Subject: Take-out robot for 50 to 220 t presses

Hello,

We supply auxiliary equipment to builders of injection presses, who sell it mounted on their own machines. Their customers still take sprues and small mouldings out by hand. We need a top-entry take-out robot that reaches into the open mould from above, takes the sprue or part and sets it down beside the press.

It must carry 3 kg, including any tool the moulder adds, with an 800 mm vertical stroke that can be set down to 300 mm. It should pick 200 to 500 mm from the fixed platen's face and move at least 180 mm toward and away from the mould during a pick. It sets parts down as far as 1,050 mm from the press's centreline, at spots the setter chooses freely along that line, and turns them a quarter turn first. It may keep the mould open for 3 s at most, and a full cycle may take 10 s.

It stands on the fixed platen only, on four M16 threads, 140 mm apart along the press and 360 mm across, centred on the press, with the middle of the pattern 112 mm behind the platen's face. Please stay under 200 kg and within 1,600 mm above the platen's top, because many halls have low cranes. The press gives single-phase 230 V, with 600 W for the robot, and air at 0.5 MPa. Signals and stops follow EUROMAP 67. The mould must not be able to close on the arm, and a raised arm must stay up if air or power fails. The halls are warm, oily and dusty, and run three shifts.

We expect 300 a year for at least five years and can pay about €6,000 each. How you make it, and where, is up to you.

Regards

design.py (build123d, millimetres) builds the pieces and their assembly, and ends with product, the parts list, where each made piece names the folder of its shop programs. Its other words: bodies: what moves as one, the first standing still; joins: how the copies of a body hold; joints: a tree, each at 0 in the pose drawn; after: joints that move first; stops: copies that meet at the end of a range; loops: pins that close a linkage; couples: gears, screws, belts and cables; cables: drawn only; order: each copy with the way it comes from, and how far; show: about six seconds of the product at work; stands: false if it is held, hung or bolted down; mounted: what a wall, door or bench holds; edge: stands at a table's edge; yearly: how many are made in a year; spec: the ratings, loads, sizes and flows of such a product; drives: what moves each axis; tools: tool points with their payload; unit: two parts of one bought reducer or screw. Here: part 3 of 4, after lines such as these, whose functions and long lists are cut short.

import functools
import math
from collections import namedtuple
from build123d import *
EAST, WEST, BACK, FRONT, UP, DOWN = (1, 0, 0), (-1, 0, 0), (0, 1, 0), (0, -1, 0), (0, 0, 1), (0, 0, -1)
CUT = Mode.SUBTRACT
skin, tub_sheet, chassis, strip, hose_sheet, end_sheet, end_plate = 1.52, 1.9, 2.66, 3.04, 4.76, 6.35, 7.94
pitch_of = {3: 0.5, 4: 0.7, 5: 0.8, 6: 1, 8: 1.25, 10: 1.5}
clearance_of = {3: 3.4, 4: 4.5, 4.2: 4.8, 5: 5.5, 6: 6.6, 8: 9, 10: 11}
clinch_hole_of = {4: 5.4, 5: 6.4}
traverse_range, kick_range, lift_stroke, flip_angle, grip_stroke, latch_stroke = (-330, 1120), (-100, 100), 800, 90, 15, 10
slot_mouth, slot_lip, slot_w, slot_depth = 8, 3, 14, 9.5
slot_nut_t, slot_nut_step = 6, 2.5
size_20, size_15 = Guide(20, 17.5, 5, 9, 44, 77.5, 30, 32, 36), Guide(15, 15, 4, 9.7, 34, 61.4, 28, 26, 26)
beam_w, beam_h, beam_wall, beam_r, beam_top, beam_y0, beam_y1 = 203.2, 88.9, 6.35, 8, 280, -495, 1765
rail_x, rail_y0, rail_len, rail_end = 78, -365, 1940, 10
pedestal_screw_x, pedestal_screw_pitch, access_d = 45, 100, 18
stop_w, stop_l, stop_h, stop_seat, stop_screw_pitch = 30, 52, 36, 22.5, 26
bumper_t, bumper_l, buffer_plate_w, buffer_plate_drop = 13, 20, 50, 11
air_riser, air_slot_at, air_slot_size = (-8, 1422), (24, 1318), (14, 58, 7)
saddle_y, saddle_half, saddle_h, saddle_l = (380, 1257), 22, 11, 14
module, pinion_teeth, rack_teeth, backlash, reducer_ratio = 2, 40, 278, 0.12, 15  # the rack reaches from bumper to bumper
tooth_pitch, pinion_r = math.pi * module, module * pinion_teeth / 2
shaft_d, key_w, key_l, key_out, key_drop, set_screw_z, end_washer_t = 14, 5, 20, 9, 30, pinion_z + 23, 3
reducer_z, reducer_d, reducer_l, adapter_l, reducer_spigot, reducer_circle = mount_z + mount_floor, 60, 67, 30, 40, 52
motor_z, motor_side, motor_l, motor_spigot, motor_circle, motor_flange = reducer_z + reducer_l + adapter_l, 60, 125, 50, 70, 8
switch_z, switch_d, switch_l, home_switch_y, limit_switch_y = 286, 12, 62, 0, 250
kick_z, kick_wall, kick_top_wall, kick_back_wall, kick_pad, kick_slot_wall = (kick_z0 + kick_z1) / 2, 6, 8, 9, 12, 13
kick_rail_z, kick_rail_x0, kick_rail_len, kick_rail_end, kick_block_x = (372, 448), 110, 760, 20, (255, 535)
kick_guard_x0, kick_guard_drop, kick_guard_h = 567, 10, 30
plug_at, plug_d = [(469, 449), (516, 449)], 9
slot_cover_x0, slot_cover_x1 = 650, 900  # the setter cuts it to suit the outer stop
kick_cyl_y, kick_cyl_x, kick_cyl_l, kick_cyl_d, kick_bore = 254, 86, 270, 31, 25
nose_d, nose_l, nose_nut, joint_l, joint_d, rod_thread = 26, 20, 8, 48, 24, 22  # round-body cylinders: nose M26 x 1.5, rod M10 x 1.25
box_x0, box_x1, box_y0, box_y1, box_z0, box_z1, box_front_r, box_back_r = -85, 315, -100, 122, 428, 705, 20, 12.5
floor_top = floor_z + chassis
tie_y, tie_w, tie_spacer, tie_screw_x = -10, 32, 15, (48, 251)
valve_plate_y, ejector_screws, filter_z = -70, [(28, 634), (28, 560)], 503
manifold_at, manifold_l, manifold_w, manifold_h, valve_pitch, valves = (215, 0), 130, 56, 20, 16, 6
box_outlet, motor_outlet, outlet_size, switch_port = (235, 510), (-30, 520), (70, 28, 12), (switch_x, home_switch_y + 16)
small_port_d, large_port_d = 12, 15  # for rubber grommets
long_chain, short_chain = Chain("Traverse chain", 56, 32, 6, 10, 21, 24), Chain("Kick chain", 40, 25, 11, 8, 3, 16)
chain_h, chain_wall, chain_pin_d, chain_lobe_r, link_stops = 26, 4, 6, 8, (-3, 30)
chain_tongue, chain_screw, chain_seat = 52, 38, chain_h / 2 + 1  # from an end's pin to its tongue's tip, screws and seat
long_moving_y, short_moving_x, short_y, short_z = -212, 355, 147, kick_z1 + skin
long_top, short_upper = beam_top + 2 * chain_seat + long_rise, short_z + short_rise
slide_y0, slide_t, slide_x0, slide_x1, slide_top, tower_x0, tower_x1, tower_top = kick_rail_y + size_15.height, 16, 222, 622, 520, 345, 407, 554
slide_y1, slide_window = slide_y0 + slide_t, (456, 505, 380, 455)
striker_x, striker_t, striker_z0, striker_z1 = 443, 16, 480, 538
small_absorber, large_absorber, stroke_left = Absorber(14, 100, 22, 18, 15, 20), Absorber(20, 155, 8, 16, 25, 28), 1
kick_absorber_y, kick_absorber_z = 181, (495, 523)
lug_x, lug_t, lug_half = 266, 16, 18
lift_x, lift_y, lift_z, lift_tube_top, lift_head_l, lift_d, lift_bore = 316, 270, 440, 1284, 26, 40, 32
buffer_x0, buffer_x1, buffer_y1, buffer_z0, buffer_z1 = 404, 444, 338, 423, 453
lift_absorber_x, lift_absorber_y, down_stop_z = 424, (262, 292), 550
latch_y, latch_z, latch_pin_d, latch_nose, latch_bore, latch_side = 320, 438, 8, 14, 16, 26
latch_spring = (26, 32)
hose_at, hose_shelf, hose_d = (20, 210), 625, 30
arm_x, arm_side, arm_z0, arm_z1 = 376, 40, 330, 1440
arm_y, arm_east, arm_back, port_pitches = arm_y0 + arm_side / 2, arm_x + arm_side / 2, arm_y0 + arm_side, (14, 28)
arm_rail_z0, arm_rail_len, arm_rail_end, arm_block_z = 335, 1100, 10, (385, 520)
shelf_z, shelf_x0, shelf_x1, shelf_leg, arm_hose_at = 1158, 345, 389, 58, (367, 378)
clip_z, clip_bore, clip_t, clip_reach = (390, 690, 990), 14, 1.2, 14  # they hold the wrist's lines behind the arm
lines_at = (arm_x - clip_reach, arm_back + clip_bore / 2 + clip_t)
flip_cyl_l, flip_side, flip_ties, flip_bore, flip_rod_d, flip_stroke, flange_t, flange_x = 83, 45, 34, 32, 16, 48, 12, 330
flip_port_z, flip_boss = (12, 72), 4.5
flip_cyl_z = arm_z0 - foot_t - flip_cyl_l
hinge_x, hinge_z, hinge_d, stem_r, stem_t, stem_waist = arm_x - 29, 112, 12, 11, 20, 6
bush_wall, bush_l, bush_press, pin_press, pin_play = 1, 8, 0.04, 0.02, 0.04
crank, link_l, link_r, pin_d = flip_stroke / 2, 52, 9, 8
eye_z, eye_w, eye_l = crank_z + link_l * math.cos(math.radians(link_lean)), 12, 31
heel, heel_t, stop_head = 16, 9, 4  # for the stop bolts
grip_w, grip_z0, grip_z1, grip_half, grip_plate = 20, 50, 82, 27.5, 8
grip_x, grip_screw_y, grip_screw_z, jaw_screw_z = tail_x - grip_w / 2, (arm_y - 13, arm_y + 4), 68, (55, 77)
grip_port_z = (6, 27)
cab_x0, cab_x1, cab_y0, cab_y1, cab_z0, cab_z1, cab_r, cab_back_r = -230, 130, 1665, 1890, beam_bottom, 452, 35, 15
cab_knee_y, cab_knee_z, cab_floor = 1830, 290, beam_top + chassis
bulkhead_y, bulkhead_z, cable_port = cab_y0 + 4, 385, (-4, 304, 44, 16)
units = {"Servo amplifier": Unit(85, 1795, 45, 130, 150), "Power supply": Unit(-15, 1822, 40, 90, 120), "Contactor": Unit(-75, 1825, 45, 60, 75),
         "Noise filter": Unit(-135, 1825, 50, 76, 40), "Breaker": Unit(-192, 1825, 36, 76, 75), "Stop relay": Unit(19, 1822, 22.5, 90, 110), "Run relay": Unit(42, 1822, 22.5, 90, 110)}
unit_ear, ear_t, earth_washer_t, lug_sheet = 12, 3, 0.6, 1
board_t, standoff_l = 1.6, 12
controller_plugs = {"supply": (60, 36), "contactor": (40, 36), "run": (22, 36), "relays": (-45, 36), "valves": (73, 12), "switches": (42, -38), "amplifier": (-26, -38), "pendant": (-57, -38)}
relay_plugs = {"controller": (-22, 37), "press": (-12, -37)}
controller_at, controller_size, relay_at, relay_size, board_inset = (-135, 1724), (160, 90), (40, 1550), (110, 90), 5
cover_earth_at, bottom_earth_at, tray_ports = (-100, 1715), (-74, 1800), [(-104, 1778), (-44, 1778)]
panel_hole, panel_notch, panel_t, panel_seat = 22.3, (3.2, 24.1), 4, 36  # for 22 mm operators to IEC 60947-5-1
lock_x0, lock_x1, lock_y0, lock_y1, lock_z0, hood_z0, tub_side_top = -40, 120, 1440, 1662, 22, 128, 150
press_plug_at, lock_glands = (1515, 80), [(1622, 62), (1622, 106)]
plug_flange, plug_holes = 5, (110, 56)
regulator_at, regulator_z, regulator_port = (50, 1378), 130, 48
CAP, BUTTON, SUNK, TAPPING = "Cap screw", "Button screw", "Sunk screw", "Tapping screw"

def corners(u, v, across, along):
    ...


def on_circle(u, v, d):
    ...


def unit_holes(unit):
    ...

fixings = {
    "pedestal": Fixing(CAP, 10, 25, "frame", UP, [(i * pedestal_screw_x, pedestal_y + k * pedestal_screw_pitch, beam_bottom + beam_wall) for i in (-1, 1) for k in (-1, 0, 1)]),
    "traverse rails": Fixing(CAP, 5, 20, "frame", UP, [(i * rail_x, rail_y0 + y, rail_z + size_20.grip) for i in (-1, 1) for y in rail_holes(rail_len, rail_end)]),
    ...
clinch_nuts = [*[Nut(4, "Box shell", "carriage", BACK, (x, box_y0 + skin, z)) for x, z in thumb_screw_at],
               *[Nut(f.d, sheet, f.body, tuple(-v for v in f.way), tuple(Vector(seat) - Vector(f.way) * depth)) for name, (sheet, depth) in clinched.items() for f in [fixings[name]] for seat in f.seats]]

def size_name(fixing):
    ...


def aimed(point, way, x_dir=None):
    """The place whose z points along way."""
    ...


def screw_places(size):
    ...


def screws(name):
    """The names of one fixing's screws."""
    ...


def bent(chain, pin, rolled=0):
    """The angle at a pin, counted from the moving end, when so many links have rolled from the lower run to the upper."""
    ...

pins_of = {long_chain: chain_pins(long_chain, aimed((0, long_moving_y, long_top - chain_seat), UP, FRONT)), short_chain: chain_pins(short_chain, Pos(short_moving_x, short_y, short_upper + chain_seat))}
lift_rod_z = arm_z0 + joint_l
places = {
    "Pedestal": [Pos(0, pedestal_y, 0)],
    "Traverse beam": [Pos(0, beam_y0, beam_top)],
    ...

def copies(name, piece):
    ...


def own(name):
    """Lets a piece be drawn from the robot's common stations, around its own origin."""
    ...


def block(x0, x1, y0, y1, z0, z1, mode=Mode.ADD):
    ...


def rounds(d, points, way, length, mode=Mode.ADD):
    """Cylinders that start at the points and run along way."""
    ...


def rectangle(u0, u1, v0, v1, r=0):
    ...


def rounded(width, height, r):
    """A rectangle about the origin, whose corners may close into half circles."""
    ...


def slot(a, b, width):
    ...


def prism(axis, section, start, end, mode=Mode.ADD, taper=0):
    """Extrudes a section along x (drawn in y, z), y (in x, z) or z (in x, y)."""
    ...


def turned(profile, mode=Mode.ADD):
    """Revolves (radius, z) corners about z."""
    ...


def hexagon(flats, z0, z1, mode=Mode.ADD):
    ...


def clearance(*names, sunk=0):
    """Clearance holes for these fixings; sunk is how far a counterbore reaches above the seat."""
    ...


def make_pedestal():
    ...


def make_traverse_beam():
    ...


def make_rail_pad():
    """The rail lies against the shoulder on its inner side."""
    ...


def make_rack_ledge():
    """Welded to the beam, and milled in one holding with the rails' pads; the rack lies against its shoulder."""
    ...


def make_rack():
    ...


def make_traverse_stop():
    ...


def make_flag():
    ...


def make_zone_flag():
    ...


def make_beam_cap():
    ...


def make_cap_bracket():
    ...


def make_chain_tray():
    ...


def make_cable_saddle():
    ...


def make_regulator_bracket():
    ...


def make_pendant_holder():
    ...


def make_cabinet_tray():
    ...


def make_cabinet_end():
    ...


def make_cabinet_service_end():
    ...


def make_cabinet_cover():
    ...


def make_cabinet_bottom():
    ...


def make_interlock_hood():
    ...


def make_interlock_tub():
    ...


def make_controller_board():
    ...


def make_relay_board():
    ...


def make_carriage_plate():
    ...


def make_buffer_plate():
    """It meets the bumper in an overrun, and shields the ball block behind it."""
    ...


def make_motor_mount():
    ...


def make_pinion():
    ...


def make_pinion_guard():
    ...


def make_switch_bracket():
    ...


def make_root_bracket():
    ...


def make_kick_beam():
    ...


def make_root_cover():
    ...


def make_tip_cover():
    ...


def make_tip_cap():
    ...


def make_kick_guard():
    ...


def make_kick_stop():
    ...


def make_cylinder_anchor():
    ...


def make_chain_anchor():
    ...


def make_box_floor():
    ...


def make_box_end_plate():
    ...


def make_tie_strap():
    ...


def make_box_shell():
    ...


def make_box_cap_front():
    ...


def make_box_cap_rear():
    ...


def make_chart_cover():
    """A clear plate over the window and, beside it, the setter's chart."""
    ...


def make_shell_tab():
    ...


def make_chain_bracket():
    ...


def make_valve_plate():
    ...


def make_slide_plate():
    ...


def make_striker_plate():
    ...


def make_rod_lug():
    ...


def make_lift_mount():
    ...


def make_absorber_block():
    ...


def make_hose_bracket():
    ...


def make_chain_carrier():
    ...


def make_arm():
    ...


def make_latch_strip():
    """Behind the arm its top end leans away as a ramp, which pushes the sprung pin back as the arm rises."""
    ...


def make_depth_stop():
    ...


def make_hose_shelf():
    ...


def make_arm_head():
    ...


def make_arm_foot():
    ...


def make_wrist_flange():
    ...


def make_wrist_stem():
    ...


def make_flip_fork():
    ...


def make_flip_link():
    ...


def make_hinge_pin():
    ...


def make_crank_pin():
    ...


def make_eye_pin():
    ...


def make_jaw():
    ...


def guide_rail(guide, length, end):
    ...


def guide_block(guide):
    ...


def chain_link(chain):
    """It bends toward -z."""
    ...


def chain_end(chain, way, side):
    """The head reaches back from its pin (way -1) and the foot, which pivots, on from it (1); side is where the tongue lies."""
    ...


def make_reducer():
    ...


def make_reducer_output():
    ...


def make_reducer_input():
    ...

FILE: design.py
def make_servo_motor():
    half, flat, stack = motor_side / 2, motor_side / 2 - 18, motor_l - 28
    with BuildPart() as part:
        rounds(motor_spigot - 0.04, [(0, 0, -3)], UP, 3)
        prism("z", rectangle(-half, half, -half, half, 4), 0, motor_flange)
        prism("z", [(flat, -half), (half, -flat), (half, flat), (flat, half), (-flat, half), (-half, flat), (-half, -flat), (-flat, -half)], motor_flange, stack)
        rounds(motor_side - 4, [(0, 0, stack)], UP, motor_l - stack)
        for x, z in ((-10, 70), (9, 100)):  # sockets for power and encoder
            block(x - 8, x + 8, half - 6, half + 16, z, z + 20)
        turned([(0, -3), (7.55, -3), (7.55, 12), (15.2, 12), (15.2, 82), (6.05, 82), (6.05, 112), (0, 112)], CUT)
        rounds(clearance_of[5], [(x, y, 0) for x, y in on_circle(0, 0, motor_circle)], UP, motor_flange, CUT)
    return part.part


def make_servo_rotor():
    with BuildPart() as part:
        turned([(0, -30), (shaft_d / 2 - 0.01, -30), (shaft_d / 2 - 0.01, -4), (7.5, -4), (7.5, 12.1), (15, 12.1), (15, 81.9), (6, 81.9), (6, 111), (0, 111)])
        block(0, key_out, -key_w / 2 + 0.01, key_w / 2 - 0.01, -28, -8)
    return part.part


def make_key():
    with BuildPart() as part:
        block(key_out - key_w, key_out, -key_w / 2, key_w / 2, 0, key_l)
    return part.part


# ---------------------------------------------------------------- bought: air
port_d = 9.73  # G 1/8


def revolved(profile):
    with BuildPart() as part:
        turned(profile)
    return part.part


def cylinder_body(length, outside, bore, rod_d, port_face, ports, closed):
    head = outside / 2 + (1 if closed else 0)
    with BuildPart() as part:
        turned([(0, -nose_l), (nose_d / 2, -nose_l), (nose_d / 2, 0), (head, 0), (head, 28), (outside / 2, 30), (outside / 2, length - 30), (head, length - 28), (head, length), (0, length)])
        rounds(15, [(0, 0, z) for z in ports], EAST, port_face)
        for z in (48, length - 48):  # reed switches
            block(outside / 2 - 1, outside / 2 + 8, -4, 4, z - 11, z + 11)
        rounds(bore, [(0, 0, 20)], UP, length - (40 if closed else 20), CUT)
        rounds(rod_d + 0.08, [(0, 0, -nose_l)], UP, nose_l + 20, CUT)
        rounds(port_d, [(port_face, 0, z) for z in ports], WEST, 8, CUT)
    return part.part


def piston_rod(bore, rod_d, out, piston_z):
    return revolved([(0, -out), (5, -out), (5, rod_thread - out), (rod_d / 2, rod_thread - out + 1), (rod_d / 2, piston_z), (bore / 2 - 0.04, piston_z), (bore / 2 - 0.04, piston_z + 20), (0, piston_z + 20)])


joint_grip = 13
kick_rod_out, lift_rod_out = lug_x - joint_l + joint_grip - kick_cyl_x, lift_z - lift_rod_z + joint_grip


def make_kick_cylinder():
    return cylinder_body(kick_cyl_l, kick_cyl_d, kick_bore, 10, 17, (14, kick_cyl_l - 14), True)


def make_kick_rod():
    return piston_rod(kick_bore, 10, kick_rod_out, 22 + kick_range[1])


def make_lift_cylinder():
    return cylinder_body(lift_tube_top - lift_z, lift_d, lift_bore, 12, 21, (14,), False)


def make_lift_cylinder_head():
    with BuildPart() as part:
        turned([(0, 0), (lift_d / 2 - 1, 0), (lift_d / 2 - 1, lift_head_l - 2), (lift_d / 2 - 3, lift_head_l), (6, lift_head_l), (6, lift_head_l + 10), (0, lift_head_l + 10)])
        rounds(15, [(0, 0, 13)], EAST, 21)
        rounds(port_d, [(21, 0, 13)], WEST, 8, CUT)
    return part.part


def make_lift_rod():
    return piston_rod(lift_bore, 12, lift_rod_out, 22 + lift_stroke)


def make_floating_joint():
    with BuildPart() as part:
        turned([(0, -24), (5, -24), (5, 0), (joint_d / 2, 0), (joint_d / 2, 26), (7, 29), (7, 32), (0, 32)])
        hexagon(17, 32, joint_l)
        rounds(10, [(0, 0, joint_l)], DOWN, joint_grip + 2, CUT)
    return part.part


def make_speed_controller():
    with BuildPart() as part:
        turned([(0, -7), (port_d / 2, -7), (port_d / 2, 0), (7, 0), (7, 20), (3, 20), (3, 25), (5, 25), (5, 31), (0, 31)])
        rounds(13, [(0, 0, 12)], EAST, 22)
    return part.part


def make_exhaust_valve():
    with BuildPart() as part:
        turned([(0, -7), (port_d / 2, -7), (port_d / 2, 0), (7, 0), (7, 20), (0, 20)])
        rounds(8, [(0, 0, 13)], EAST, 85)
        rounds(17, [(82, 0, 13)], EAST, 30)
        rounds(13, [(112, 0, 13)], EAST, 8)
        rounds(6, [(97, 0, 13)], BACK, 15)
        rounds(10, [(97, 15, 13)], BACK, 6)  # the throttle's knob
    return part.part


def make_elbow():
    with BuildPart() as part:
        turned([(0, -3.5), (2.5, -3.5), (2.5, 0), (4.5, 0), (4.5, 12), (0, 12)])
        rounds(8, [(0, 0, 7.5)], EAST, 14)
    return part.part


def absorber(size, with_cap):
    plunger, front = size.d / 7 + 0.5, size.cap + stroke_left
    cap = [(0, 0), (size.cap_d / 2, 0), (size.cap_d / 2, size.cap)] if with_cap else [(0, size.cap)]
    return revolved([*cap, (plunger, size.cap), (plunger, front), (size.d / 2, front), (size.d / 2, front + size.body), (0, front + size.body)])


def stop_collar(size, face):
    return tube(size.d, size.collar_d, face, face + size.collar)


def make_kick_absorber_cap():
    r, length = small_absorber.cap_d / 2, small_absorber.cap
    return revolved([(0, 0), (r - 1, 0), (r, 1), (r, length), (0, length)])


def make_latch_cylinder():
    half = latch_side / 2
    with BuildPart() as part:
        rounds(latch_nose, [(0, 0, 0)], DOWN, 12)
        prism("z", rectangle(-half, half, -half, half, 3), 0, 45)
        block(-3, 3, -half - 4, -half, 16, 38)  # reed switch: the pin is drawn
        turned([(0, -12), (4.03, -12), (4.03, 8), (latch_bore / 2, 8), (latch_bore / 2, 40), (0, 40)], CUT)
        rounds(5, [(0, half, 12)], FRONT, 4, CUT)
    return part.part


def make_latch_pin():
    tip, r = arm_east - 4 - buffer_x1, latch_pin_d / 2 - 0.03
    return revolved([(0, tip), (r - 1, tip), (r, tip + 1), (r, 8.2), (latch_bore / 2 - 0.04, 8.2), (latch_bore / 2 - 0.04, 16), (0, 16)])


def make_flip_cylinder():
    half, gland = flip_side / 2, flip_rod_d / 2 + 0.04
    with BuildPart() as part:
        prism("z", rectangle(-half, half, -half, half, 4), 0, flip_cyl_l)
        for z in (10, 53):  # reed switches
            block(-half - 4, -half, -3, 3, z, z + 22)
        turned([(0, 0), (gland, 0), (gland, 11), (flip_bore / 2, 11), (flip_bore / 2, 73), (0, 73)], CUT)
        rounds(clearance_of[5], [(x, y, 0) for x, y in corners(0, 0, flip_ties, flip_ties)], UP, flip_cyl_l, CUT)
        rounds(15, [(0, half, z) for z in flip_port_z], BACK, flip_boss)
        rounds(port_d, [(0, half + flip_boss, z) for z in flip_port_z], FRONT, 8, CUT)
    return part.part


flip_rod_end = eye_z + eye_l - flip_cyl_z


def make_flip_rod():
    piston, r = 12 + flip_stroke, flip_rod_d / 2
    return revolved([(0, flip_rod_end + 13), (4, flip_rod_end + 13), (4, flip_rod_end), (r, flip_rod_end), (r, piston), (flip_bore / 2 - 0.04, piston), (flip_bore / 2 - 0.04, piston + 12), (0, piston + 12)])


def make_rod_eye():
    with BuildPart() as part:
        rounds(24, [(0, -eye_w / 2, 0)], BACK, eye_w)
        rounds(8, [(0, 0, 0)], UP, eye_l + 11)
        rounds(pin_d, [(0, -eye_w / 2, 0)], BACK, eye_w, CUT)
    return part.part


def flanged_bush(d):
    bore, outside = d / 2, d / 2 + bush_wall + bush_press / 2
    return revolved([(bore, -bush_wall), (bore + 3.5, -bush_wall), (bore + 3.5, 0), (outside, 0), (outside, bush_l), (bore, bush_l)])


grip_rods = ((6, 9), (4, 26))


def make_grip_cylinder():
    nose = grip_half - grip_plate - 2
    with BuildPart() as part:
        prism("y", rectangle(-grip_w / 2, grip_w / 2, 0, grip_z1 - grip_z0, 1), -grip_half, nose)
        block(-9, -4, -20, 2, grip_z1 - grip_z0, grip_z1 - grip_z0 + 4)  # reed switch: the jaws have shut on nothing
        for d, z in grip_rods:
            rounds(d + 0.06, [(0, nose, z)], FRONT, 37, CUT)
        rounds(5, [(-grip_w / 2, grip_screw_y[1] - arm_y, z) for z in grip_port_z], EAST, 4, CUT)
        rounds(3, [(0, -grip_half, z - grip_z0) for z in jaw_screw_z], BACK, 5, CUT)
        with own("Grip cylinder"):
            clearance("gripper")
    return part.part


def make_grip_rod():
    with BuildPart() as part:
        prism("y", rectangle(1 - grip_w / 2, grip_w / 2 - 1, 0, grip_z1 - grip_z0, 1), grip_half - grip_plate, grip_half)
        for d, z in grip_rods:
            rounds(d, [(0, grip_half - grip_plate, z)], FRONT, 38.5)
        rounds(3, [(0, grip_half, z - grip_z0) for z in jaw_screw_z], FRONT, 5, CUT)
    return part.part


def make_filter_regulator():
    with BuildPart() as part:
        prism("z", rectangle(-20, 20, -40, 40, 4), -20, 20)
        rounds(34, [(0, -20, -20)], DOWN, 70)
        rounds(8, [(0, -20, -90)], DOWN, 12)
        rounds(30, [(0, 20, -20)], DOWN, 36)
        rounds(40, [(20, 0, 0)], EAST, 14)
        rounds(35, [(34, 0, 0)], WEST, 2, CUT)
        for k in (-1, 1):  # elbows for the inlet and the outlet
            rounds(14, [(0, k * 40, 0)], (0, k, 0), regulator_port - 33)
            rounds(13, [(0, k * regulator_port, 0)], WEST, 20)
        rounds(4, [(-20, k * 14, 0) for k in (-1, 1)], EAST, 9, CUT)
    return part.part


valve_x = [(k - (valves - 1) / 2) * valve_pitch for k in range(valves)]


def make_valve_manifold():
    with BuildPart() as part:
        block(-manifold_l / 2, manifold_l / 2, -manifold_w / 2, manifold_w / 2, 0, manifold_h)
        for x in valve_x:
            prism("x", rectangle(-45, 45, manifold_h, manifold_h + 30, 3), x - 7.5, x + 7.5)
        rounds(11, [(x, y, manifold_h + 30) for x in valve_x for y in (-8, 8)], UP, 10)
        rounds(14, [(-manifold_l / 2, 0, manifold_h / 2)], WEST, 12)
        rounds(16, [(manifold_l / 2, 0, manifold_h / 2)], EAST, 30)
        with own("Valve manifold"):
            clearance("manifold")
    return part.part


def make_vacuum_ejector():
    height = ejector_screws[0][1] - ejector_screws[1][1]
    with BuildPart() as part:
        prism("y", rectangle(-10, 72, -10, height + 10, 3), 0, 22)
        rounds(20, [(72, 11, 10)], EAST, 14)
        rounds(26, [(86, 11, 10)], EAST, 22)
        rounds(14, [(72, 11, height - 6)], EAST, 16)
        rounds(11, [(x, 11, -10) for x in (30, 55)], DOWN, 10)
        rounds(4, [(0, 0, z) for z in (0, height)], BACK, 9, CUT)
    return part.part


def make_vacuum_filter():
    with BuildPart() as part:
        block(-20, 20, -ear_t, 0, -10, 25)
        rounds(22, [(-22, -14, 0)], EAST, 72)
        block(-10, 10, -6, 0, -5, 5)
        rounds(12, [(-32, -14, 0)], EAST, 92)
        with own("Vacuum filter"):
            clearance("filter")
    return part.part


def make_hose_fitting():
    with BuildPart() as part:
        hexagon(32, 0, 8)
        turned([(0, -11), (10, -11), (10, 8), (17.5, 8), (17.5, 42), (0, 42)])
        turned([(0, -11), (7.5, -11), (7.5, 10), (hose_d / 2 + 0.2, 10), (hose_d / 2 + 0.2, 42), (0, 42)], CUT)
    return part.part


# ---------------------------------------------------------------- bought: electrical
def electrical_unit(unit):
    """A case on two mounting ears, with a step for the terminals at each end."""
    half_w, half_l = unit.w / 2, unit.l / 2
    with BuildPart() as part:
        prism("z", rectangle(-half_w, half_w, -half_l, half_l, 2), 0, unit.h)
        block(4 - half_w, half_w - 4, -half_l - unit_ear, half_l + unit_ear, 0, ear_t)
        for side in (-1, 1):
            block(-half_w, half_w, side * half_l, side * (half_l - 12), unit.h - 14, unit.h, CUT)
        rounds(clearance_of[4], [(x - unit.x, y - unit.y, 0) for x, y in unit_holes(unit)], UP, ear_t, CUT)
    return part.part


def make_terminal_block():
    with BuildPart() as part:
        block(-14, 14, -42, 42, 0, ear_t)
        block(-14, 14, -30, 30, 0, 22)
        for k in range(-8, 9):
            block(-14, 14, 3.5 * k - 0.5, 3.5 * k + 0.5, 22, 28)
        with own("Terminal block"):
            clearance("terminals")
    return part.part


def make_press_plug():
    with BuildPart() as part:
        prism("z", rectangle(-62, 62, -34, 34, 4), 0, plug_flange)
        prism("z", rectangle(-47, 47, -32, 32, 5), plug_flange, 29)
        prism("z", rectangle(-42, 42, -29, 29, 3), 20, 29, CUT)
        prism("z", rectangle(-41, 41, -26, 26, 3), -14, 0)
        rounds(clearance_of[4], [(x, y, 0) for x, y in corners(0, 0, *plug_holes)], UP, plug_flange, CUT)
    return part.part


def make_stop_button():
    return revolved([(0, -45), (10, -45), (10, -15), (11, -15), (11, 0), (15, 0), (15, 10), (9, 10), (9, 18), (20, 18), (20, 24), (14, 29), (0, 30)])


def make_main_switch():
    with BuildPart() as part:
        turned([(0, -10), (15, -10), (15, -panel_t), (11, -panel_t), (11, 8), (0, 8)])
        prism("z", rectangle(-20, 20, -20, 20, 3), -50, -10)
        block(-1.5, 1.5, -12.5, 0, -panel_t, 0)
    return part.part


def make_main_switch_handle():
    with BuildPart() as part:
        turned([(11, 0), (22, 0), (22, 12), (17, 16), (0, 16), (0, 9), (11, 9)])
        prism("z", slot((0, -16), (0, 16), 9), 12, 32)
    return part.part


def make_pendant_socket():
    return revolved([(0, -24), (9, -24), (9, -10), (10, -10), (10, 0), (14, 0), (14, 4), (11, 4), (11, 16), (8, 16), (8, 8), (0, 8)])


def make_proximity_switch():
    return revolved([(0, 0), (switch_d / 2, 0), (switch_d / 2, switch_l - 5), (4.5, switch_l - 5), (4.5, switch_l), (0, switch_l)])


def make_earth_lug():
    with BuildPart() as part:
        prism("z", slot((0, 0), (0, 12), 10), 0, lug_sheet)
        rounds(5, [(0, 9, 2.5)], BACK, 12)
        rounds(5.3, [(0, 0, 0)], UP, lug_sheet, CUT)
    return part.part


# ---------------------------------------------------------------- bought: fasteners
def cap_screw(d, length):
    head = {3: 5.5, 4: 7, 5: 8.5, 6: 10, 8: 13, 10: 16}[d] / 2
    with BuildPart() as part:
        turned([(0, -length), (d / 2 - 0.5, -length), (d / 2, 0.5 - length), (d / 2, 0), (head, 0), (head, 0.9 * d), (head - 0.1 * d, d), (0, d)])
        hexagon({3: 2.5, 4: 3, 5: 4, 6: 5, 8: 6, 10: 8}[d], 0.45 * d, d, CUT)
    return part.part


def button_screw(d, length):
    head, high = {3: 5.7, 4: 7.6, 5: 9.5}[d] / 2, 0.55 * d
    with BuildPart() as part:
        turned([(0, -length), (d / 2 - 0.4, -length), (d / 2, 0.4 - length), (d / 2, 0), (head, 0), (head, 0.15 * high), (0.78 * head, 0.62 * high), (0.45 * head, high), (0, high)])
        hexagon({3: 2, 4: 2.5, 5: 3}[d], 0.3 * high, high, CUT)
    return part.part


def sunk_screw(d, length):
    with BuildPart() as part:
        turned([(0, -length), (d / 2 - 0.5, -length), (d / 2, 0.5 - length), (d / 2, -0.62 * d), (1.12 * d, 0), (0, 0)])
        hexagon(0.6 * d, -0.4 * d, 0, CUT)
    return part.part


def tapping_screw(d, length):
    with BuildPart() as part:
        turned([(0, -length), (0.4, -length), (d / 2, 0.8 * d - length), (d / 2, 0), (4, 0), (4, 2), (2.6, 3.5), (0, 3.5)])
        for turn in (0, 90):
            with Locations((0, 0, 3.5)):
                Box(4.4, 0.9, 3.6, rotation=(0, 0, turn), mode=CUT)
    return part.part


def screw_copies(size):
    fixing = next(f for f in fixings.values() if size_name(f) == size)
    screw = {CAP: cap_screw, BUTTON: button_screw, SUNK: sunk_screw, TAPPING: tapping_screw}[fixing.kind](fixing.d, fixing.length)
    return [place * screw for place in screw_places(size)]


def make_stop_bolt():
    with BuildPart() as part:
        hexagon(10, 0, stop_head)
        turned([(0, -16), (2.4, -16), (3, -15.4), (3, 0), (0, 0)])
    return part.part


def nut(d, flats, height):
    with BuildPart() as part:
        hexagon(flats, 0, height)
        rounds(d, [(0, 0, 0)], UP, height, CUT)
    return part.part


def tube(bore, outside, z0, z1):
    return revolved([(bore / 2, z0), (outside / 2, z0), (outside / 2, z1), (bore / 2, z1)])


def e_clip(groove, outside, thickness):
    with BuildPart() as part:
        turned([(groove / 2, 0), (outside / 2, 0), (outside / 2, thickness), (groove / 2, thickness)])
        block(0, outside, -0.42 * groove, 0.42 * groove, 0, thickness, CUT)
    return part.part


def slot_nut(d):
    with BuildPart() as part:
        Box(slot_w - 1, 20, slot_nut_t, align=(Align.CENTER, Align.CENTER, Align.MIN))
        Box(slot_mouth - 0.4, 20, slot_nut_step, align=(Align.CENTER, Align.CENTER, Align.MAX))
        rounds(d, [(0, 0, -slot_nut_step)], UP, slot_nut_step + slot_nut_t, CUT)
    return part.part


def make_tie_spacer():
    with BuildPart() as part:
        hexagon(7, 0, tie_spacer)
        rounds(4, [(0, 0, 0)], DOWN, 6)
        rounds(4, [(0, 0, tie_spacer)], DOWN, 9, CUT)
    return part.part


def make_set_screw():
    with BuildPart() as part:
        turned([(0, -8), (1.9, -8), (2.5, -7.4), (2.5, 0), (0, 0)])
        hexagon(2.5, -3, 0, CUT)
    return part.part


def make_cable_gland():
    with BuildPart() as part:
        hexagon(19, 0, 3.5)
        turned([(0, -8), (8, -8), (8, 0), (7.6, 3.5), (7.6, 5.5), (10.6, 5.5), (10.6, 19), (7.6, 25), (0, 25)])
        rounds(9, [(0, 0, -8)], UP, 33, CUT)
    return part.part


def clinch_nut(d, outside):
    shank = clinch_hole_of[d] / 2
    return revolved([(d / 2, -0.9), (shank, -0.9), (shank, 0), (outside / 2, 0), (outside / 2, 2), (d / 2, 2)])


def make_dowel():
    return revolved([(0, 0), (3.4, 0), (4, 0.6), (4, 19.4), (3.4, 20), (0, 20)])


def make_thumb_screw():
    return revolved([(0, -8), (2, -8), (2, 0), (5, 0), (5, 3), (9, 3), (9, 8), (7, 10), (0, 10)])


def snap_plug(d, wall, dome):
    r, behind = d / 2, -wall - 0.1
    return revolved([(0, 0), (r - 1.1, 0), (r - 1.1, behind - 2), (r - 0.5, behind - 2), (r + 0.35, behind - 0.3), (r + 0.35, behind), (r - 0.1, behind), (r - 0.1, 0), (r + 2.5, 0), (r + 2.5, 1), (r, dome - 0.5), (0, dome)])


def make_slot_cover():
    half, barb = slot_mouth / 2 - 0.05, -slot_lip - 0.1
    side = [(half, 0), (half, barb), (half + 0.45, barb), (half - 0.4, barb - 2), (half - 0.8, barb - 2), (half - 0.8, -0.8)]
    with BuildPart() as part:
        prism("x", [*side, *[(-u, v) for u, v in side[::-1]]], 0, slot_cover_x1 - slot_cover_x0)
    return part.part


def make_line_clip():
    ring = (-clip_reach, clip_bore / 2 + clip_t, -6)
    with BuildPart() as part:
        block(-clip_reach, 7, 0, 2 * clip_t, -6, 6)
        rounds(clip_bore + 2 * clip_t, [ring], UP, 12)
        rounds(clip_bore, [ring], UP, 12, CUT)
        rounds(clearance_of[5], [(0, 0, 0)], BACK, 2 * clip_t, CUT)
    return part.part


def grommet(width, height, r, depth):
    """A rubber sleeve with a collar, a little larger than its opening."""
    collar, sleeve, bore = (rounded(width + 2 * out, height + 2 * out, r + out) for out in (2.5, 0.25, -1))
    with BuildPart() as part:
        prism("z", collar, 0, 1.5)
        prism("z", sleeve, -depth, 0)
        prism("z", bore, -depth, 1.5, CUT)
    return part.part


def make_bumper():
    with BuildPart() as part:
        prism("z", rectangle(-stop_w / 2, stop_w / 2, -bumper_t / 2, bumper_t / 2, 2), 0, bumper_l)
        rounds(4, [(0, 0, 0)], DOWN, 4)
    return part.part


if __name__ == "__main__":
    assembly = Compound(children=[
        places["Pedestal"][0] * make_pedestal(),  # Pedestal-1
        places["Traverse beam"][0] * make_traverse_beam(),  # Traverse beam-1
        *copies("Rail pad", make_rail_pad()),  # Rail pad
        *copies("Access plug", snap_plug(access_d, beam_wall, 2)),  # Access plug
        *copies("Traverse rail", guide_rail(size_20, rail_len, rail_end)),  # Traverse rail
        *copies("Traverse block", guide_block(size_20)),  # Traverse block
        places["Rack ledge"][0] * make_rack_ledge(),  # Rack ledge-1
        places["Rack"][0] * make_rack(),  # Rack-1
        *copies("Traverse stop", make_traverse_stop()),  # Traverse stop
        *copies("Bumper", make_bumper()),  # Bumper
        *copies("Flag", make_flag()),  # Flag
        places["Zone flag"][0] * make_zone_flag(),  # Zone flag-1
        places["Beam cap"][0] * make_beam_cap(),  # Beam cap-1
        places["Cap bracket"][0] * make_cap_bracket(),  # Cap bracket-1
        places["Chain tray"][0] * make_chain_tray(),  # Chain tray-1
        *copies("Cable saddle", make_cable_saddle()),  # Cable saddle
        places["Traverse chain head"][0] * chain_end(long_chain, -1, 1),  # Traverse chain head-1
        *copies("Traverse chain link", chain_link(long_chain)),  # Traverse chain link
        places["Traverse chain foot"][0] * chain_end(long_chain, 1, 1),  # Traverse chain foot-1
        places["Kick chain head"][0] * chain_end(short_chain, -1, -1),  # Kick chain head-1
        *copies("Kick chain link", chain_link(short_chain)),  # Kick chain link
        places["Kick chain foot"][0] * chain_end(short_chain, 1, 1),  # Kick chain foot-1

        places["Regulator bracket"][0] * make_regulator_bracket(),  # Regulator bracket-1
        places["Filter regulator"][0] * make_filter_regulator(),  # Filter regulator-1
        places["Pendant holder"][0] * make_pendant_holder(),  # Pendant holder-1
        places["Cabinet tray"][0] * make_cabinet_tray(),  # Cabinet tray-1
        places["Cabinet end"][0] * make_cabinet_end(),  # Cabinet end-1
        places["Cabinet service end"][0] * make_cabinet_service_end(),  # Cabinet service end-1
        places["Cabinet cover"][0] * make_cabinet_cover(),  # Cabinet cover-1
        places["Cabinet bottom"][0] * make_cabinet_bottom(),  # Cabinet bottom-1
        places["Servo amplifier"][0] * electrical_unit(units["Servo amplifier"]),  # Servo amplifier-1
        places["Power supply"][0] * electrical_unit(units["Power supply"]),  # Power supply-1
        places["Contactor"][0] * electrical_unit(units["Contactor"]),  # Contactor-1
        places["Noise filter"][0] * electrical_unit(units["Noise filter"]),  # Noise filter-1
        places["Breaker"][0] * electrical_unit(units["Breaker"]),  # Breaker-1
        places["Stop relay"][0] * electrical_unit(units["Stop relay"]),  # Stop relay-1
        places["Run relay"][0] * electrical_unit(units["Run relay"]),  # Run relay-1
        *copies("Earth lug", make_earth_lug()),  # Earth lug
        *copies("Toothed washer", tube(5.3, 10, 0, earth_washer_t)),  # Toothed washer
        *copies("Earth nut", nut(5, 8, 4.7)),  # Earth nut
        places["Slot grommet"][0] * grommet(*air_slot_size, 4),  # Slot grommet-1
        *copies("Small grommet", grommet(small_port_d, small_port_d, small_port_d / 2, 3)),  # Small grommet
        *copies("Large grommet", grommet(large_port_d, large_port_d, large_port_d / 2, 4)),  # Large grommet
        places["Port grommet"][0] * grommet(*cable_port[2:], 5, 3),  # Port grommet-1
        *copies("Outlet grommet", grommet(*outlet_size, 3)),  # Outlet grommet
        places["Controller board"][0] * make_controller_board(),  # Controller board-1
        places["Relay board"][0] * make_relay_board(),  # Relay board-1
        *copies("Standoff", tube(3, 4.2, 0, standoff_l)),  # Standoff
        *copies("Cable gland", make_cable_gland()),  # Cable gland
        *copies("Gland nut", nut(16, 24, 8)),  # Gland nut
        places["Stop button"][0] * make_stop_button(),  # Stop button-1
        places["Button nut"][0] * tube(22, 30, 0, 6),  # Button nut-1
        places["Main switch"][0] * make_main_switch(),  # Main switch-1
        places["Main switch handle"][0] * make_main_switch_handle(),  # Main switch handle-1
        places["Pendant socket"][0] * make_pendant_socket(),  # Pendant socket-1
        places["Interlock hood"][0] * make_interlock_hood(),  # Interlock hood-1
        places["Interlock tub"][0] * make_interlock_tub(),  # Interlock tub-1
        places["Press plug"][0] * make_press_plug(),  # Press plug-1
        places["Carriage plate"][0] * make_carriage_plate(),  # Carriage plate-1
        *copies("Buffer plate", make_buffer_plate()),  # Buffer plate
        places["Motor mount"][0] * make_motor_mount(),  # Motor mount-1
        places["Reducer"][0] * make_reducer(),  # Reducer-1
        places["Reducer output"][0] * make_reducer_output(),  # Reducer output-1
        places["Reducer input"][0] * make_reducer_input(),  # Reducer input-1
        places["Servo motor"][0] * make_servo_motor(),  # Servo motor-1
        places["Servo rotor"][0] * make_servo_rotor(),  # Servo rotor-1
        places["Pinion"][0] * make_pinion(),  # Pinion-1
        places["Key"][0] * make_key(),  # Key-1
        places["End washer"][0] * tube(5.5, 22, 0, end_washer_t),  # End washer-1
        places["Set screw"][0] * make_set_screw(),  # Set screw-1
        places["Pinion guard"][0] * make_pinion_guard(),  # Pinion guard-1
        places["Switch bracket"][0] * make_switch_bracket(),  # Switch bracket-1
        *copies("Proximity switch", make_proximity_switch()),  # Proximity switch
        *copies("Switch nut", nut(12, 18, 6)),  # Switch nut
        places["Root bracket"][0] * make_root_bracket(),  # Root bracket-1
        *copies("Dowel", make_dowel()),  # Dowel
        places["Kick beam"][0] * make_kick_beam(),  # Kick beam-1
        places["Root cover"][0] * make_root_cover(),  # Root cover-1
        *copies("Kick rail", guide_rail(size_15, kick_rail_len, kick_rail_end)),  # Kick rail
        *copies("Kick block", guide_block(size_15)),  # Kick block
        places["Tip cover"][0] * make_tip_cover(),  # Tip cover-1
        places["Tip cap"][0] * make_tip_cap(),  # Tip cap-1
        places["Kick guard"][0] * make_kick_guard(),  # Kick guard-1
        *copies("Guard spacer", tube(5.3, 10, 0, kick_guard_drop)),  # Guard spacer
        *copies("Hole plug", snap_plug(plug_d, kick_wall, 3)),  # Hole plug
        *copies("Kick stop", make_kick_stop()),  # Kick stop
        places["Slot cover"][0] * make_slot_cover(),  # Slot cover-1
        places["Cylinder anchor"][0] * make_cylinder_anchor(),  # Cylinder anchor-1
        places["Kick cylinder"][0] * make_kick_cylinder(),  # Kick cylinder-1
        places["Kick rod"][0] * make_kick_rod(),  # Kick rod-1
        *copies("Nose nut", nut(nose_d, 32, nose_nut)),  # Nose nut
        *copies("Floating joint", make_floating_joint()),  # Floating joint
        *copies("Rod nut", nut(10, 16, 5)),  # Rod nut
        *copies("Speed controller", make_speed_controller()),  # Speed controller
        places["Chain anchor"][0] * make_chain_anchor(),  # Chain anchor-1
        places["Box floor"][0] * make_box_floor(),  # Box floor-1
        *copies("Box end plate", make_box_end_plate()),  # Box end plate
        places["Tie strap"][0] * make_tie_strap(),  # Tie strap-1
        *copies("Tie spacer", make_tie_spacer()),  # Tie spacer
        places["Box shell"][0] * make_box_shell(),  # Box shell-1
        places["Box cap front"][0] * make_box_cap_front(),  # Box cap front-1
        places["Box cap rear"][0] * make_box_cap_rear(),  # Box cap rear-1
        places["Chart cover"][0] * make_chart_cover(),  # Chart cover-1
        *copies("Thumb screw", make_thumb_screw()),  # Thumb screw
        *copies("Clinch nut M4", clinch_nut(4, 7.9)),  # Clinch nut M4
        *copies("Clinch nut M5", clinch_nut(5, 8.7)),  # Clinch nut M5
        places["Shell tab"][0] * make_shell_tab(),  # Shell tab-1
        places["Chain bracket"][0] * make_chain_bracket(),  # Chain bracket-1
        places["Valve plate"][0] * make_valve_plate(),  # Valve plate-1
        places["Vacuum ejector"][0] * make_vacuum_ejector(),  # Vacuum ejector-1
        places["Vacuum filter"][0] * make_vacuum_filter(),  # Vacuum filter-1
        places["Valve manifold"][0] * make_valve_manifold(),  # Valve manifold-1
        places["Terminal block"][0] * make_terminal_block(),  # Terminal block-1
        places["Slide plate"][0] * make_slide_plate(),  # Slide plate-1
        places["Striker plate"][0] * make_striker_plate(),  # Striker plate-1
        *copies("Kick absorber", absorber(small_absorber, False)),  # Kick absorber
        *copies("Kick absorber cap", make_kick_absorber_cap()),  # Kick absorber cap
        *copies("Kick collar", stop_collar(small_absorber, small_absorber.cap)),  # Kick collar
        *copies("Kick absorber nut", nut(14, 21, 7)),  # Kick absorber nut
        places["Rod lug"][0] * make_rod_lug(),  # Rod lug-1
        places["Lift mount"][0] * make_lift_mount(),  # Lift mount-1
        places["Lift cylinder"][0] * make_lift_cylinder(),  # Lift cylinder-1
        places["Lift cylinder head"][0] * make_lift_cylinder_head(),  # Lift cylinder head-1
        places["Lift rod"][0] * make_lift_rod(),  # Lift rod-1
        places["Exhaust valve"][0] * make_exhaust_valve(),  # Exhaust valve-1
        places["Absorber block"][0] * make_absorber_block(),  # Absorber block-1
        *copies("Lift absorber", absorber(large_absorber, True)),  # Lift absorber
        *copies("Lift absorber nut", nut(20, 30, 10)),  # Lift absorber nut
        *copies("Lift collar", stop_collar(large_absorber, 0)),  # Lift collar
        places["Latch cylinder"][0] * make_latch_cylinder(),  # Latch cylinder-1
        places["Latch pin"][0] * make_latch_pin(),  # Latch pin-1
        places["Hose bracket"][0] * make_hose_bracket(),  # Hose bracket-1
        *copies("Hose fitting", make_hose_fitting()),  # Hose fitting
        *copies("Hose nut", nut(20, 26, 6)),  # Hose nut
        places["Chain carrier"][0] * make_chain_carrier(),  # Chain carrier-1
        *copies("Arm block", guide_block(size_15)),  # Arm block
        places["Arm rail"][0] * guide_rail(size_15, arm_rail_len, arm_rail_end),  # Arm rail-1
        places["Arm"][0] * make_arm(),  # Arm-1
        *copies("Slot nut M6", slot_nut(6)),  # Slot nut M6
        places["Latch strip"][0] * make_latch_strip(),  # Latch strip-1
        places["Depth stop"][0] * make_depth_stop(),  # Depth stop-1
        places["Hose shelf"][0] * make_hose_shelf(),  # Hose shelf-1
        *copies("Line clip", make_line_clip()),  # Line clip
        places["Arm head"][0] * make_arm_head(),  # Arm head-1
        places["Arm foot"][0] * make_arm_foot(),  # Arm foot-1
        places["Flip cylinder"][0] * make_flip_cylinder(),  # Flip cylinder-1
        places["Flip rod"][0] * make_flip_rod(),  # Flip rod-1
        places["Rod eye"][0] * make_rod_eye(),  # Rod eye-1
        places["Eye nut"][0] * nut(8, 13, 4),  # Eye nut-1
        places["Wrist flange"][0] * make_wrist_flange(),  # Wrist flange-1
        places["Wrist stem"][0] * make_wrist_stem(),  # Wrist stem-1
        *copies("Bush", flanged_bush(hinge_d)),  # Bush
        *copies("Link bush", flanged_bush(pin_d)),  # Link bush
        *copies("Stop bolt", make_stop_bolt()),  # Stop bolt
        *copies("Stop nut", nut(6, 10, 3)),  # Stop nut
        places["Flip fork"][0] * make_flip_fork(),  # Flip fork-1
        places["Flip link"][0] * make_flip_link(),  # Flip link-1
        places["Hinge pin"][0] * make_hinge_pin(),  # Hinge pin-1
        places["Crank pin"][0] * make_crank_pin(),  # Crank pin-1
        places["Eye pin"][0] * make_eye_pin(),  # Eye pin-1
        places["Hinge clip"][0] * e_clip(9, 18.5, 1.1),  # Hinge clip-1
        *copies("Pin clip", e_clip(6, 12, 0.7)),  # Pin clip
        places["Grip cylinder"][0] * make_grip_cylinder(),  # Grip cylinder-1
        places["Grip rod"][0] * make_grip_rod(),  # Grip rod-1
        *copies("Jaw", make_jaw()),  # Jaw
        *copies("Elbow", make_elbow()),  # Elbow
        *screw_copies("Button screw M3x6"),  # Button screw M3x6
        *screw_copies("Button screw M4x6"),  # Button screw M4x6
        *screw_copies("Button screw M4x8"),  # Button screw M4x8
        *screw_copies("Button screw M4x10"),  # Button screw M4x10
        *screw_copies("Button screw M4x12"),  # Button screw M4x12
        *screw_copies("Button screw M4x20"),  # Button screw M4x20
        *screw_copies("Button screw M5x8"),  # Button screw M5x8
        *screw_copies("Button screw M5x10"),  # Button screw M5x10
        *screw_copies("Button screw M5x12"),  # Button screw M5x12
        *screw_copies("Button screw M5x14"),  # Button screw M5x14
        *screw_copies("Button screw M5x20"),  # Button screw M5x20
        *screw_copies("Cap screw M3x10"),  # Cap screw M3x10
        *screw_copies("Cap screw M4x16"),  # Cap screw M4x16
        *screw_copies("Cap screw M4x25"),  # Cap screw M4x25
        *screw_copies("Cap screw M4x30"),  # Cap screw M4x30
        *screw_copies("Cap screw M5x8"),  # Cap screw M5x8
        *screw_copies("Cap screw M5x10"),  # Cap screw M5x10
        *screw_copies("Cap screw M5x14"),  # Cap screw M5x14
        *screw_copies("Cap screw M5x16"),  # Cap screw M5x16
        *screw_copies("Cap screw M5x18"),  # Cap screw M5x18
        *screw_copies("Cap screw M5x20"),  # Cap screw M5x20
        *screw_copies("Cap screw M5x30"),  # Cap screw M5x30
        *screw_copies("Cap screw M5x110"),  # Cap screw M5x110
        *screw_copies("Cap screw M6x10"),  # Cap screw M6x10
        *screw_copies("Cap screw M6x14"),  # Cap screw M6x14
        *screw_copies("Cap screw M6x16"),  # Cap screw M6x16
        *screw_copies("Cap screw M6x20"),  # Cap screw M6x20
        *screw_copies("Cap screw M6x25"),  # Cap screw M6x25
        *screw_copies("Cap screw M6x30"),  # Cap screw M6x30
        *screw_copies("Cap screw M6x45"),  # Cap screw M6x45
        *screw_copies("Cap screw M8x25"),  # Cap screw M8x25
        *screw_copies("Cap screw M8x30"),  # Cap screw M8x30
        *screw_copies("Cap screw M10x25"),  # Cap screw M10x25
        *screw_copies("Sunk screw M5x25"),  # Sunk screw M5x25
        *screw_copies("Tapping screw 4.2x13"),  # Tapping screw 4.2x13
    ])


# ---------------------------------------------------------------- the product's description
def every(*names):
    return [f"{name}-{k + 1}" for name in names for k in range(len(places[name]))]


def screws_of(body):
    return [name for fixing, f in fixings.items() if f.body == body for name in screws(fixing)]


def made(material, finish, *names, **more):
    return {name: {"folder": name.lower().replace(" ", "_"), "material": material, "finish": finish, **more} for name in names}


def bought(name, finish, material, grams, *threads):
    return {"bought": name, "finish": finish, "material": material, "grams": grams, **({"threads": list(threads)} if threads else {})}


def thread(male, d, start, way, length, pitch=None):
    return {"male": male, "d": d, "pitch": pitch or pitch_of[d], "from": list(start), "to": [s + w * length for s, w in zip(start, way)]}


def block_threads(guide):
    return [thread(False, guide.screw, (x, y, guide.height), DOWN, guide.screw + 2) for x, y in corners(0, 0, guide.along, guide.across)]


def body_thread(size):
    return thread(True, size.d, (0, 0, size.cap + stroke_left), UP, size.body, 1.5)


def put(names, way=UP, travel=60):
    return {"put": [names] if isinstance(names, str) else names, "from": list(way), "travel": travel}


def screw_in(*names):
    return [put(screws(name), fixings[name].way, fixings[name].length + 2) for name in names]


def nuts_in(*sheets):
    """The names of the clinch nuts in these sheets, each with its nut."""
    named = {f"Clinch nut M{d}-{k + 1}": nut for d in clinch_hole_of for k, nut in enumerate(nut for nut in clinch_nuts if nut.d == d)}
    return {name: nut for name, nut in named.items() if nut.sheet in sheets}


def press_nuts(sheet):
    nuts = nuts_in(sheet)
    return [put([name for name, nut in nuts.items() if nut.way == way], way, 5) for way in dict.fromkeys(nut.way for nut in nuts.values())]


def with_nuts(sheet, way=UP, travel=60):
    return [group(sheet.lower(), put(f"{sheet}-1"), *press_nuts(sheet)), put(f"@{sheet.lower()}", way, travel)]


def threaded(chain):
    return [{"put": [part], "in_place": "threaded"} for part in every(*[f"{chain.name} {part}" for part in ("head", "link", "foot")])]


def group(name, *steps):
    return {"group": name, "steps": list(steps)}


def lay(body, *points):
    """Points of a cable on one body, each (x, y, z) or (x, y, z, direction)."""
    return [(body, p[:3], p[3] if len(p) == 4 else None) for p in points]


def cable(d, finish, *runs):
    points, through = [p for run in runs for p in run], []
    for k, (body, at, way) in enumerate(points):
        before, after = Vector(at) - Vector(points[max(k - 1, 0)][1]), Vector(points[min(k + 1, len(points) - 1)][1]) - Vector(at)
        way = Vector(way) if way else sum((v.normalized() for v in (before, after) if v.length), Vector())
        through.append([body, [round(v, 2) for v in at], [round(v, 3) for v in way.normalized()]])
    return {"d": d, "finish": finish, "through": through}


def link_bodies(chain):
    """From the body that carries the head, link by link, to the one that carries the foot."""
    head, foot = ("carriage", "frame") if chain == long_chain else ("slide", "carriage")
    return [head, *[f"{chain.name.lower()} link {k}" for k in range(1, len(pins_of[chain]))], foot]


def pin_line(place):
    return {"at": list(place.position), "axis": list(place.y_axis.direction)}


def link_hinges(chain):
    bodies = link_bodies(chain)
    return [{"name": f"{chain.name.lower()} pin {k}", "type": "hinge", "on": bodies[k], "moves": bodies[k + 1], **pin_line(place), "range": [stop - bent(chain, k) for stop in link_stops], "limp": True}
            for k, place in enumerate(pins_of[chain][:-1])]


def rolling(chain, joint, sign, start, end, seconds, **also):
    stride = int(math.copysign(2 * chain.pitch, end - start))
    stations = range(start + stride, end + stride, stride)
    angles = lambda at: {f"{chain.name.lower()} pin {k}": bent(chain, k, sign * at // (2 * chain.pitch)) - bent(chain, k) for k in range(len(pins_of[chain]) - 1) if k not in (0, 2)}
    return [{"move": {joint: at, **angles(at), **{name: round(a + (b - a) * (at - start) / (end - start), 1) for name, (a, b) in also.items()}}, "seconds": round(seconds / len(stations), 2), "steady": True} for at in stations]


def through_chain(chain, across, out):
    """From the foot to the head, on every second link."""
    bodies, pins = link_bodies(chain), pins_of[chain]
    spot = lambda body, place, along: (body, tuple((place * Pos(along, across, out)).position), tuple(-place.x_axis.direction))
    return [spot(bodies[-1], pins[-1], chain_tongue), *[spot(bodies[k + 1], pins[k], chain.pitch / 2) for k in range(len(pins) - 2, -1, -2)], spot(bodies[0], pins[0], -chain_tongue)]


def through_long_chain(x, d):
    """Along the beam's top and through the traverse chain into the valve box."""
    lying = beam_top + d / 2 + 0.3
    return [*lay("frame", (x, saddle_y[1] + 10, lying, FRONT), (x, saddle_y[0] + 2, lying, FRONT)), *through_chain(long_chain, x, 0), *lay("carriage", (x, box_y0 + 15, long_top - chain_seat, BACK))]


def through_short_chain(lane, across, out):
    """Out of the valve box and through the kick chain to the slide."""
    x, z = box_outlet[0] + 24 - 6.5 * lane, box_outlet[1] - out
    return [*lay("carriage", (x, box_y1 - 14, z, BACK), (x + 45, short_y + across, z - 4, EAST)), *through_chain(short_chain, across, out)]


hose_foot, hose_head = hose_shelf + hose_sheet + 12, shelf_z + 12
hose_bow = [(33, 210, 745), (27, 210, 817), (-6, 210, 893), (-58, 210, 962), (-88, 210, 1056), (-80, 212, 1149), (-41, 216, 1235), (66, 228, 1331)]
hose_arch = [(160, 260, 1395), (262, 318, 1415, (7, 4, -1))]


def through_hose(dx, dy, inside=0):
    """The hose stands as a loop that rolls down behind the lift cylinder as the arm descends."""
    moved = lambda points: [(p[0] + dx, p[1] + dy, *p[2:]) for p in points]
    return [*lay("slide", *moved([(*hose_at, hose_foot - inside, UP), (*hose_at, hose_foot + 32, UP), *hose_bow, *hose_arch])),
            *lay("arm", *moved([(*arm_hose_at, hose_head + 110, DOWN), (*arm_hose_at, hose_head - inside, DOWN)]))]


def to_wrist(lane, start, *end):
    """A 4 mm line from the valve box through the kick chain and the hose, and down the arm's back."""
    dx, dy = 4.4 * math.cos(lane * math.pi / 3), 4.4 * math.sin(lane * math.pi / 3)
    return cable(4, BLACK, start, through_short_chain(lane + 2, 4.5 * lane - 13.5, 4.2), lay("slide", (130, 185 + dy, 590), (hose_at[0] + dx + 36, hose_at[1] + dy, 572 + dx, WEST)), through_hose(dx, dy, 30),
                 lay("arm", *[(lines_at[0] + dx, lines_at[1] + dy, z, DOWN) for z in (clip_z[-1] + 10, clip_z[0] - 10)]), *end)


def from_valve(valve, side, *then):
    x, y, z = manifold_at[0] + valve_x[valve], manifold_at[1] + 8 * side, floor_top + manifold_h + 40
    return lay("carriage", (x, y, z, UP), (x, y + 34, z + 44 - 10 * side, BACK), *then)


def terminal(name, side, across=0):
    unit = units[name]
    return (unit.x + across, unit.y + side * (unit.l / 2 - 6), cab_floor + unit.h - 14)


def jumper(d, finish, start, end, rise=28):
    """A lead that arches from one terminal to another inside the cabinet."""
    top = max(start[2], end[2]) + rise
    return cable(d, finish, lay("frame", (*start, UP), ((start[0] + end[0]) / 2, (start[1] + end[1]) / 2, top, (end[0] - start[0], end[1] - start[1], 0)), (*end, DOWN)))


def tie(body, at, way, half_w, half_h):
    """A cable tie round a bundle that runs along way."""
    place = aimed(at, way, (way[1], -way[0], 0))
    loop = [(half_w, 0), (0.8 * half_w, 0.8 * half_h), (0, half_h), (-0.8 * half_w, 0.8 * half_h)]
    loop += [(-u, -v) for u, v in loop]
    return cable(3, BLACK, lay(body, *[tuple((place * Pos(u, v, 0)).position) for u, v in [*loop, loop[0]]]))


def earth_end(lug):
    """Where the wire enters an earth lug, and which way."""
    place = places["Earth lug"][lug]
    return (*(place * Pos(0, 21, 2.5)).position, tuple(-place.y_axis.direction))


def earth_start(lug):
    *at, way = earth_end(lug)
    return (*at, tuple(-v for v in way))


def to_interlock(port, *start):
    """Out of the cabinet's bottom and through a gland into the interlock box."""
    (x, y), gland = tray_ports[port], lock_glands[port]
    return lay("frame", *start, (x, y, beam_top + 10, DOWN), (x, y, cab_z0 - 10, DOWN), (-100, 1700, gland[1] + 24), (lock_x0 - 30, *gland, EAST), (lock_x0 + 14, *gland, EAST))


def from_cabinet(x, d, *start):
    return lay("frame", *start, (x, bulkhead_y + 6, cable_port[1], FRONT), (x, bulkhead_y - 10, cable_port[1], FRONT), (x, bulkhead_y - 110, beam_top + d / 2 + 0.3, FRONT))


def on_controller(plug, along=0, across=0):
    x, y = controller_plugs[plug]
    return (controller_at[0] + x + along, controller_at[1] + y + across, beam_top + standoff_l + board_t)


def on_relay_board(plug):
    x, y = relay_plugs[plug]
    return (relay_at[0] + x, relay_at[1] + y, lock_z0 + standoff_l + board_t)


WHITE, BLUE, BLACK, AIR = "#e9e9e6 paint", "#6f86e0 paint", "black rubber", "#2f8fe6 plastic"
EARTH = "#7fae2a plastic"
ALU, STEEL, SHEET = "aluminium 6061-T6", "mild steel S235", "steel DC01"
amplifier_front, terminals_top = units["Servo amplifier"].y - units["Servo amplifier"].l / 2, floor_top + 28
flip_line_y, flip_reed_x = arm_y + flip_side / 2 + flip_boss + 12, arm_x - flip_side / 2 - 2
guide_20, guide_15, arm_guide = "ball guide HGH20CA, rail 1940 with 2 blocks", "ball guide HGH15CA, rail 760 with 2 blocks", "ball guide HGH15CA, rail 1100 with 2 blocks"
servo, reducer = "AC servo motor 200 V 400 W 3000 rpm 1.27 N m with 17-bit encoder", "planetary reducer 60 mm 15:1 44 N m"
kick_air, lift_air = "air cylinder 25 bore x 200 with 2 reed switches", "air cylinder 32 bore x 800 with 2 reed switches"
flip_air, grip_air = "compact air cylinder 32 bore x 50 with 2 reed switches", "guided air cylinder 16 bore x 15 with reed switch"
latch_air = f"spring-extended air cylinder {latch_bore} bore x {latch_stroke} with hardened pin and reed switch, spring {latch_spring[0]} to {latch_spring[1]} N"
kick_damper, main_switch = "hydraulic shock absorber M14x1.5, 8 stroke, with urethane cap", "lockable main switch 22 mm, 2-pole 230 V 20 A"
nose_thread, rod_pitch, port_pitch = thread(True, nose_d, (0, 0, 0), DOWN, nose_l, 1.5), 1.25, 0.907
port_stud = thread(True, port_d, (0, 0, 0), DOWN, 7, port_pitch)
standard_of = {CAP: "ISO4762 ", BUTTON: "ISO7380 ", SUNK: "ISO10642 ", TAPPING: "TAPPING "}
traverse_force = 1.27 * reducer_ratio * 0.94 / pinion_r * 1000
air_force = lambda bore, rod_d: round(0.5 * math.pi / 4 * (bore**2 - rod_d**2))  # at 0.5 MPa
run_traverse, run_kick = functools.partial(rolling, long_chain, "traverse", 1), functools.partial(rolling, short_chain, "kick", -1)
over_mould, beside_press = 832, -192
arm_nuts, stop_nuts, anchor_nuts = (every("Slot nut M6")[first:first + 4] for first in (0, 4, 8))

product = {
    "name": "Top-entry take-out robot for injection presses, 800 mm arm",
    "yearly": 300,
    "pieces": {
        **made("cast iron", WHITE, "Pedestal"),
        **made(STEEL, WHITE, "Traverse beam", "Rail pad", "Rack ledge", "Hose bracket"),
        **made(STEEL, "#62625a paint", "Chain bracket"),
        **made(STEEL, "zinc steel", "Flag", "Zone flag", "Buffer plate", "Cylinder anchor"),
        **made("steel C45", "steel", "Rack"),
        **made("steel C45", "blackened steel", "Pinion", "Kick stop", "Jaw"),
        **made("steel C45", "steel", "Hinge pin", "Crank pin", "Eye pin"),
        **made(SHEET, WHITE, "Box shell", "Shell tab", "Pendant holder", "Valve plate", "Tip cover", "Root cover", "Kick guard", "Latch strip", "Hose shelf", "Cabinet bottom", "Interlock tub", "Pinion guard"),
        **made(SHEET, BLUE, "Cabinet cover", "Interlock hood"),
        **made(SHEET, "#62625a paint", "Chain tray", "Chain anchor"),
        **made(SHEET, "zinc steel", "Cap bracket", "Cable saddle", "Regulator bracket", "Cabinet tray", "Box floor", "Tie strap", "Chain carrier"),
        **made("aluminium 5052-H32", "aluminium", "Box end plate"),
        **made("aluminium 5052-H32", WHITE, "Cabinet end", "Cabinet service end"),
        **made("aluminium 6063-T6", WHITE, "Kick beam"),
        **made("aluminium 6063-T6", "#dcdddf aluminium", "Arm"),
        **made("aluminium A356", WHITE, "Root bracket"),
        **made(ALU, BLUE, "Traverse stop", "Switch bracket"),
        **made(ALU, WHITE, "Slide plate"),
        **made(ALU, WHITE, "Striker plate", threads=[thread(False, small_absorber.d, (0, kick_absorber_y - slide_y0, z - striker_z0), EAST, striker_t, 1.5) for z in kick_absorber_z]),
        **made(ALU, "aluminium", "Absorber block", threads=[thread(False, large_absorber.d, (0, y - slide_y1, 0), UP, buffer_z1 - buffer_z0, 1.5) for y in lift_absorber_y]),
        **made(ALU, "aluminium", "Carriage plate", "Motor mount", "Rod lug", "Lift mount", "Depth stop", "Arm head", "Arm foot", "Wrist flange", "Wrist stem", "Flip link"),
        **made(ALU, "#3a342c aluminium", "Flip fork"),
        **made("ABS", "#6f86e0 plastic", "Box cap front", "Box cap rear", "Beam cap", "Tip cap"),
        **made("acrylic", "clear", "Chart cover"),
        **made("FR4", "green", "Controller board", "Relay board"),
        "Traverse rail": bought(guide_20, "blackened steel", "steel", 4290),
        "Traverse block": bought(guide_20, "steel", "steel", 300, *block_threads(size_20)),
        "Kick rail": bought(guide_15, "steel", "steel", 1100),
        "Kick block": bought(guide_15, "steel", "steel", 180, *block_threads(size_15)),
        "Arm rail": bought(arm_guide, "#55524c steel", "steel", 1590),
        "Arm block": bought(arm_guide, "steel", "steel", 180, *block_threads(size_15)),
        **{f"{chain.name} {part}": bought(f"cable chain {chain.width} x {chain_h}, pitch {chain.pitch}, a cable clamp in each end", "black plastic", "PA6-GF30", grams)
           for chain, masses in ((long_chain, (24, 14, 24)), (short_chain, (20, 9, 20))) for part, grams in zip(("head", "link", "foot"), masses)},
        "Servo motor": bought(servo, "black paint", "aluminium", 1000),
        "Servo rotor": bought(servo, "steel", "steel", 350),
        "Reducer": bought(reducer, "aluminium", "steel", 750, *[thread(False, 5, (x, y, 0), UP, 10) for x, y in on_circle(0, 0, reducer_circle)],
                          *[thread(False, 5, (x, y, reducer_l + adapter_l), DOWN, 10) for x, y in on_circle(0, 0, motor_circle)]),
        "Reducer output": bought(reducer, "steel", "steel", 280, thread(False, 5, (0, 0, -35), UP, 14)),
        "End washer": bought("shaft end washer 5.5 x 22 x 3", "blackened steel", "steel", 8),
        "Reducer input": bought(reducer, "steel", "steel", 120),
        "Key": bought("parallel key DIN 6885 B 5x5x20", "steel", "steel", 4),
        "Set screw": {"bought": "ISO4026 M5x8"},
        "Dowel": {"bought": "ISO2338 8x20"},
        "Bumper": bought("urethane bumper 30 x 13 x 20, 90 Shore A, with M4 stud", BLACK, "TPU", 10, thread(True, 4, (0, 0, 0), DOWN, 4)),
        "Kick cylinder": bought(kick_air, "aluminium", "aluminium", 420, nose_thread, *[thread(False, port_d, (17, 0, z), WEST, 8, port_pitch) for z in (14, kick_cyl_l - 14)]),
        "Kick rod": bought(kick_air, "chrome", "steel", 190, thread(True, 10, (0, 0, -kick_rod_out), UP, rod_thread, rod_pitch)),
        "Lift cylinder": bought(lift_air, "aluminium", "aluminium", 1200, nose_thread, thread(False, port_d, (21, 0, 14), WEST, 8, port_pitch)),
        "Lift cylinder head": bought(lift_air, "black paint", "aluminium", 80, thread(False, port_d, (21, 0, 13), WEST, 8, port_pitch)),
        "Lift rod": bought(lift_air, "chrome", "steel", 830, thread(True, 10, (0, 0, -lift_rod_out), UP, rod_thread, rod_pitch)),
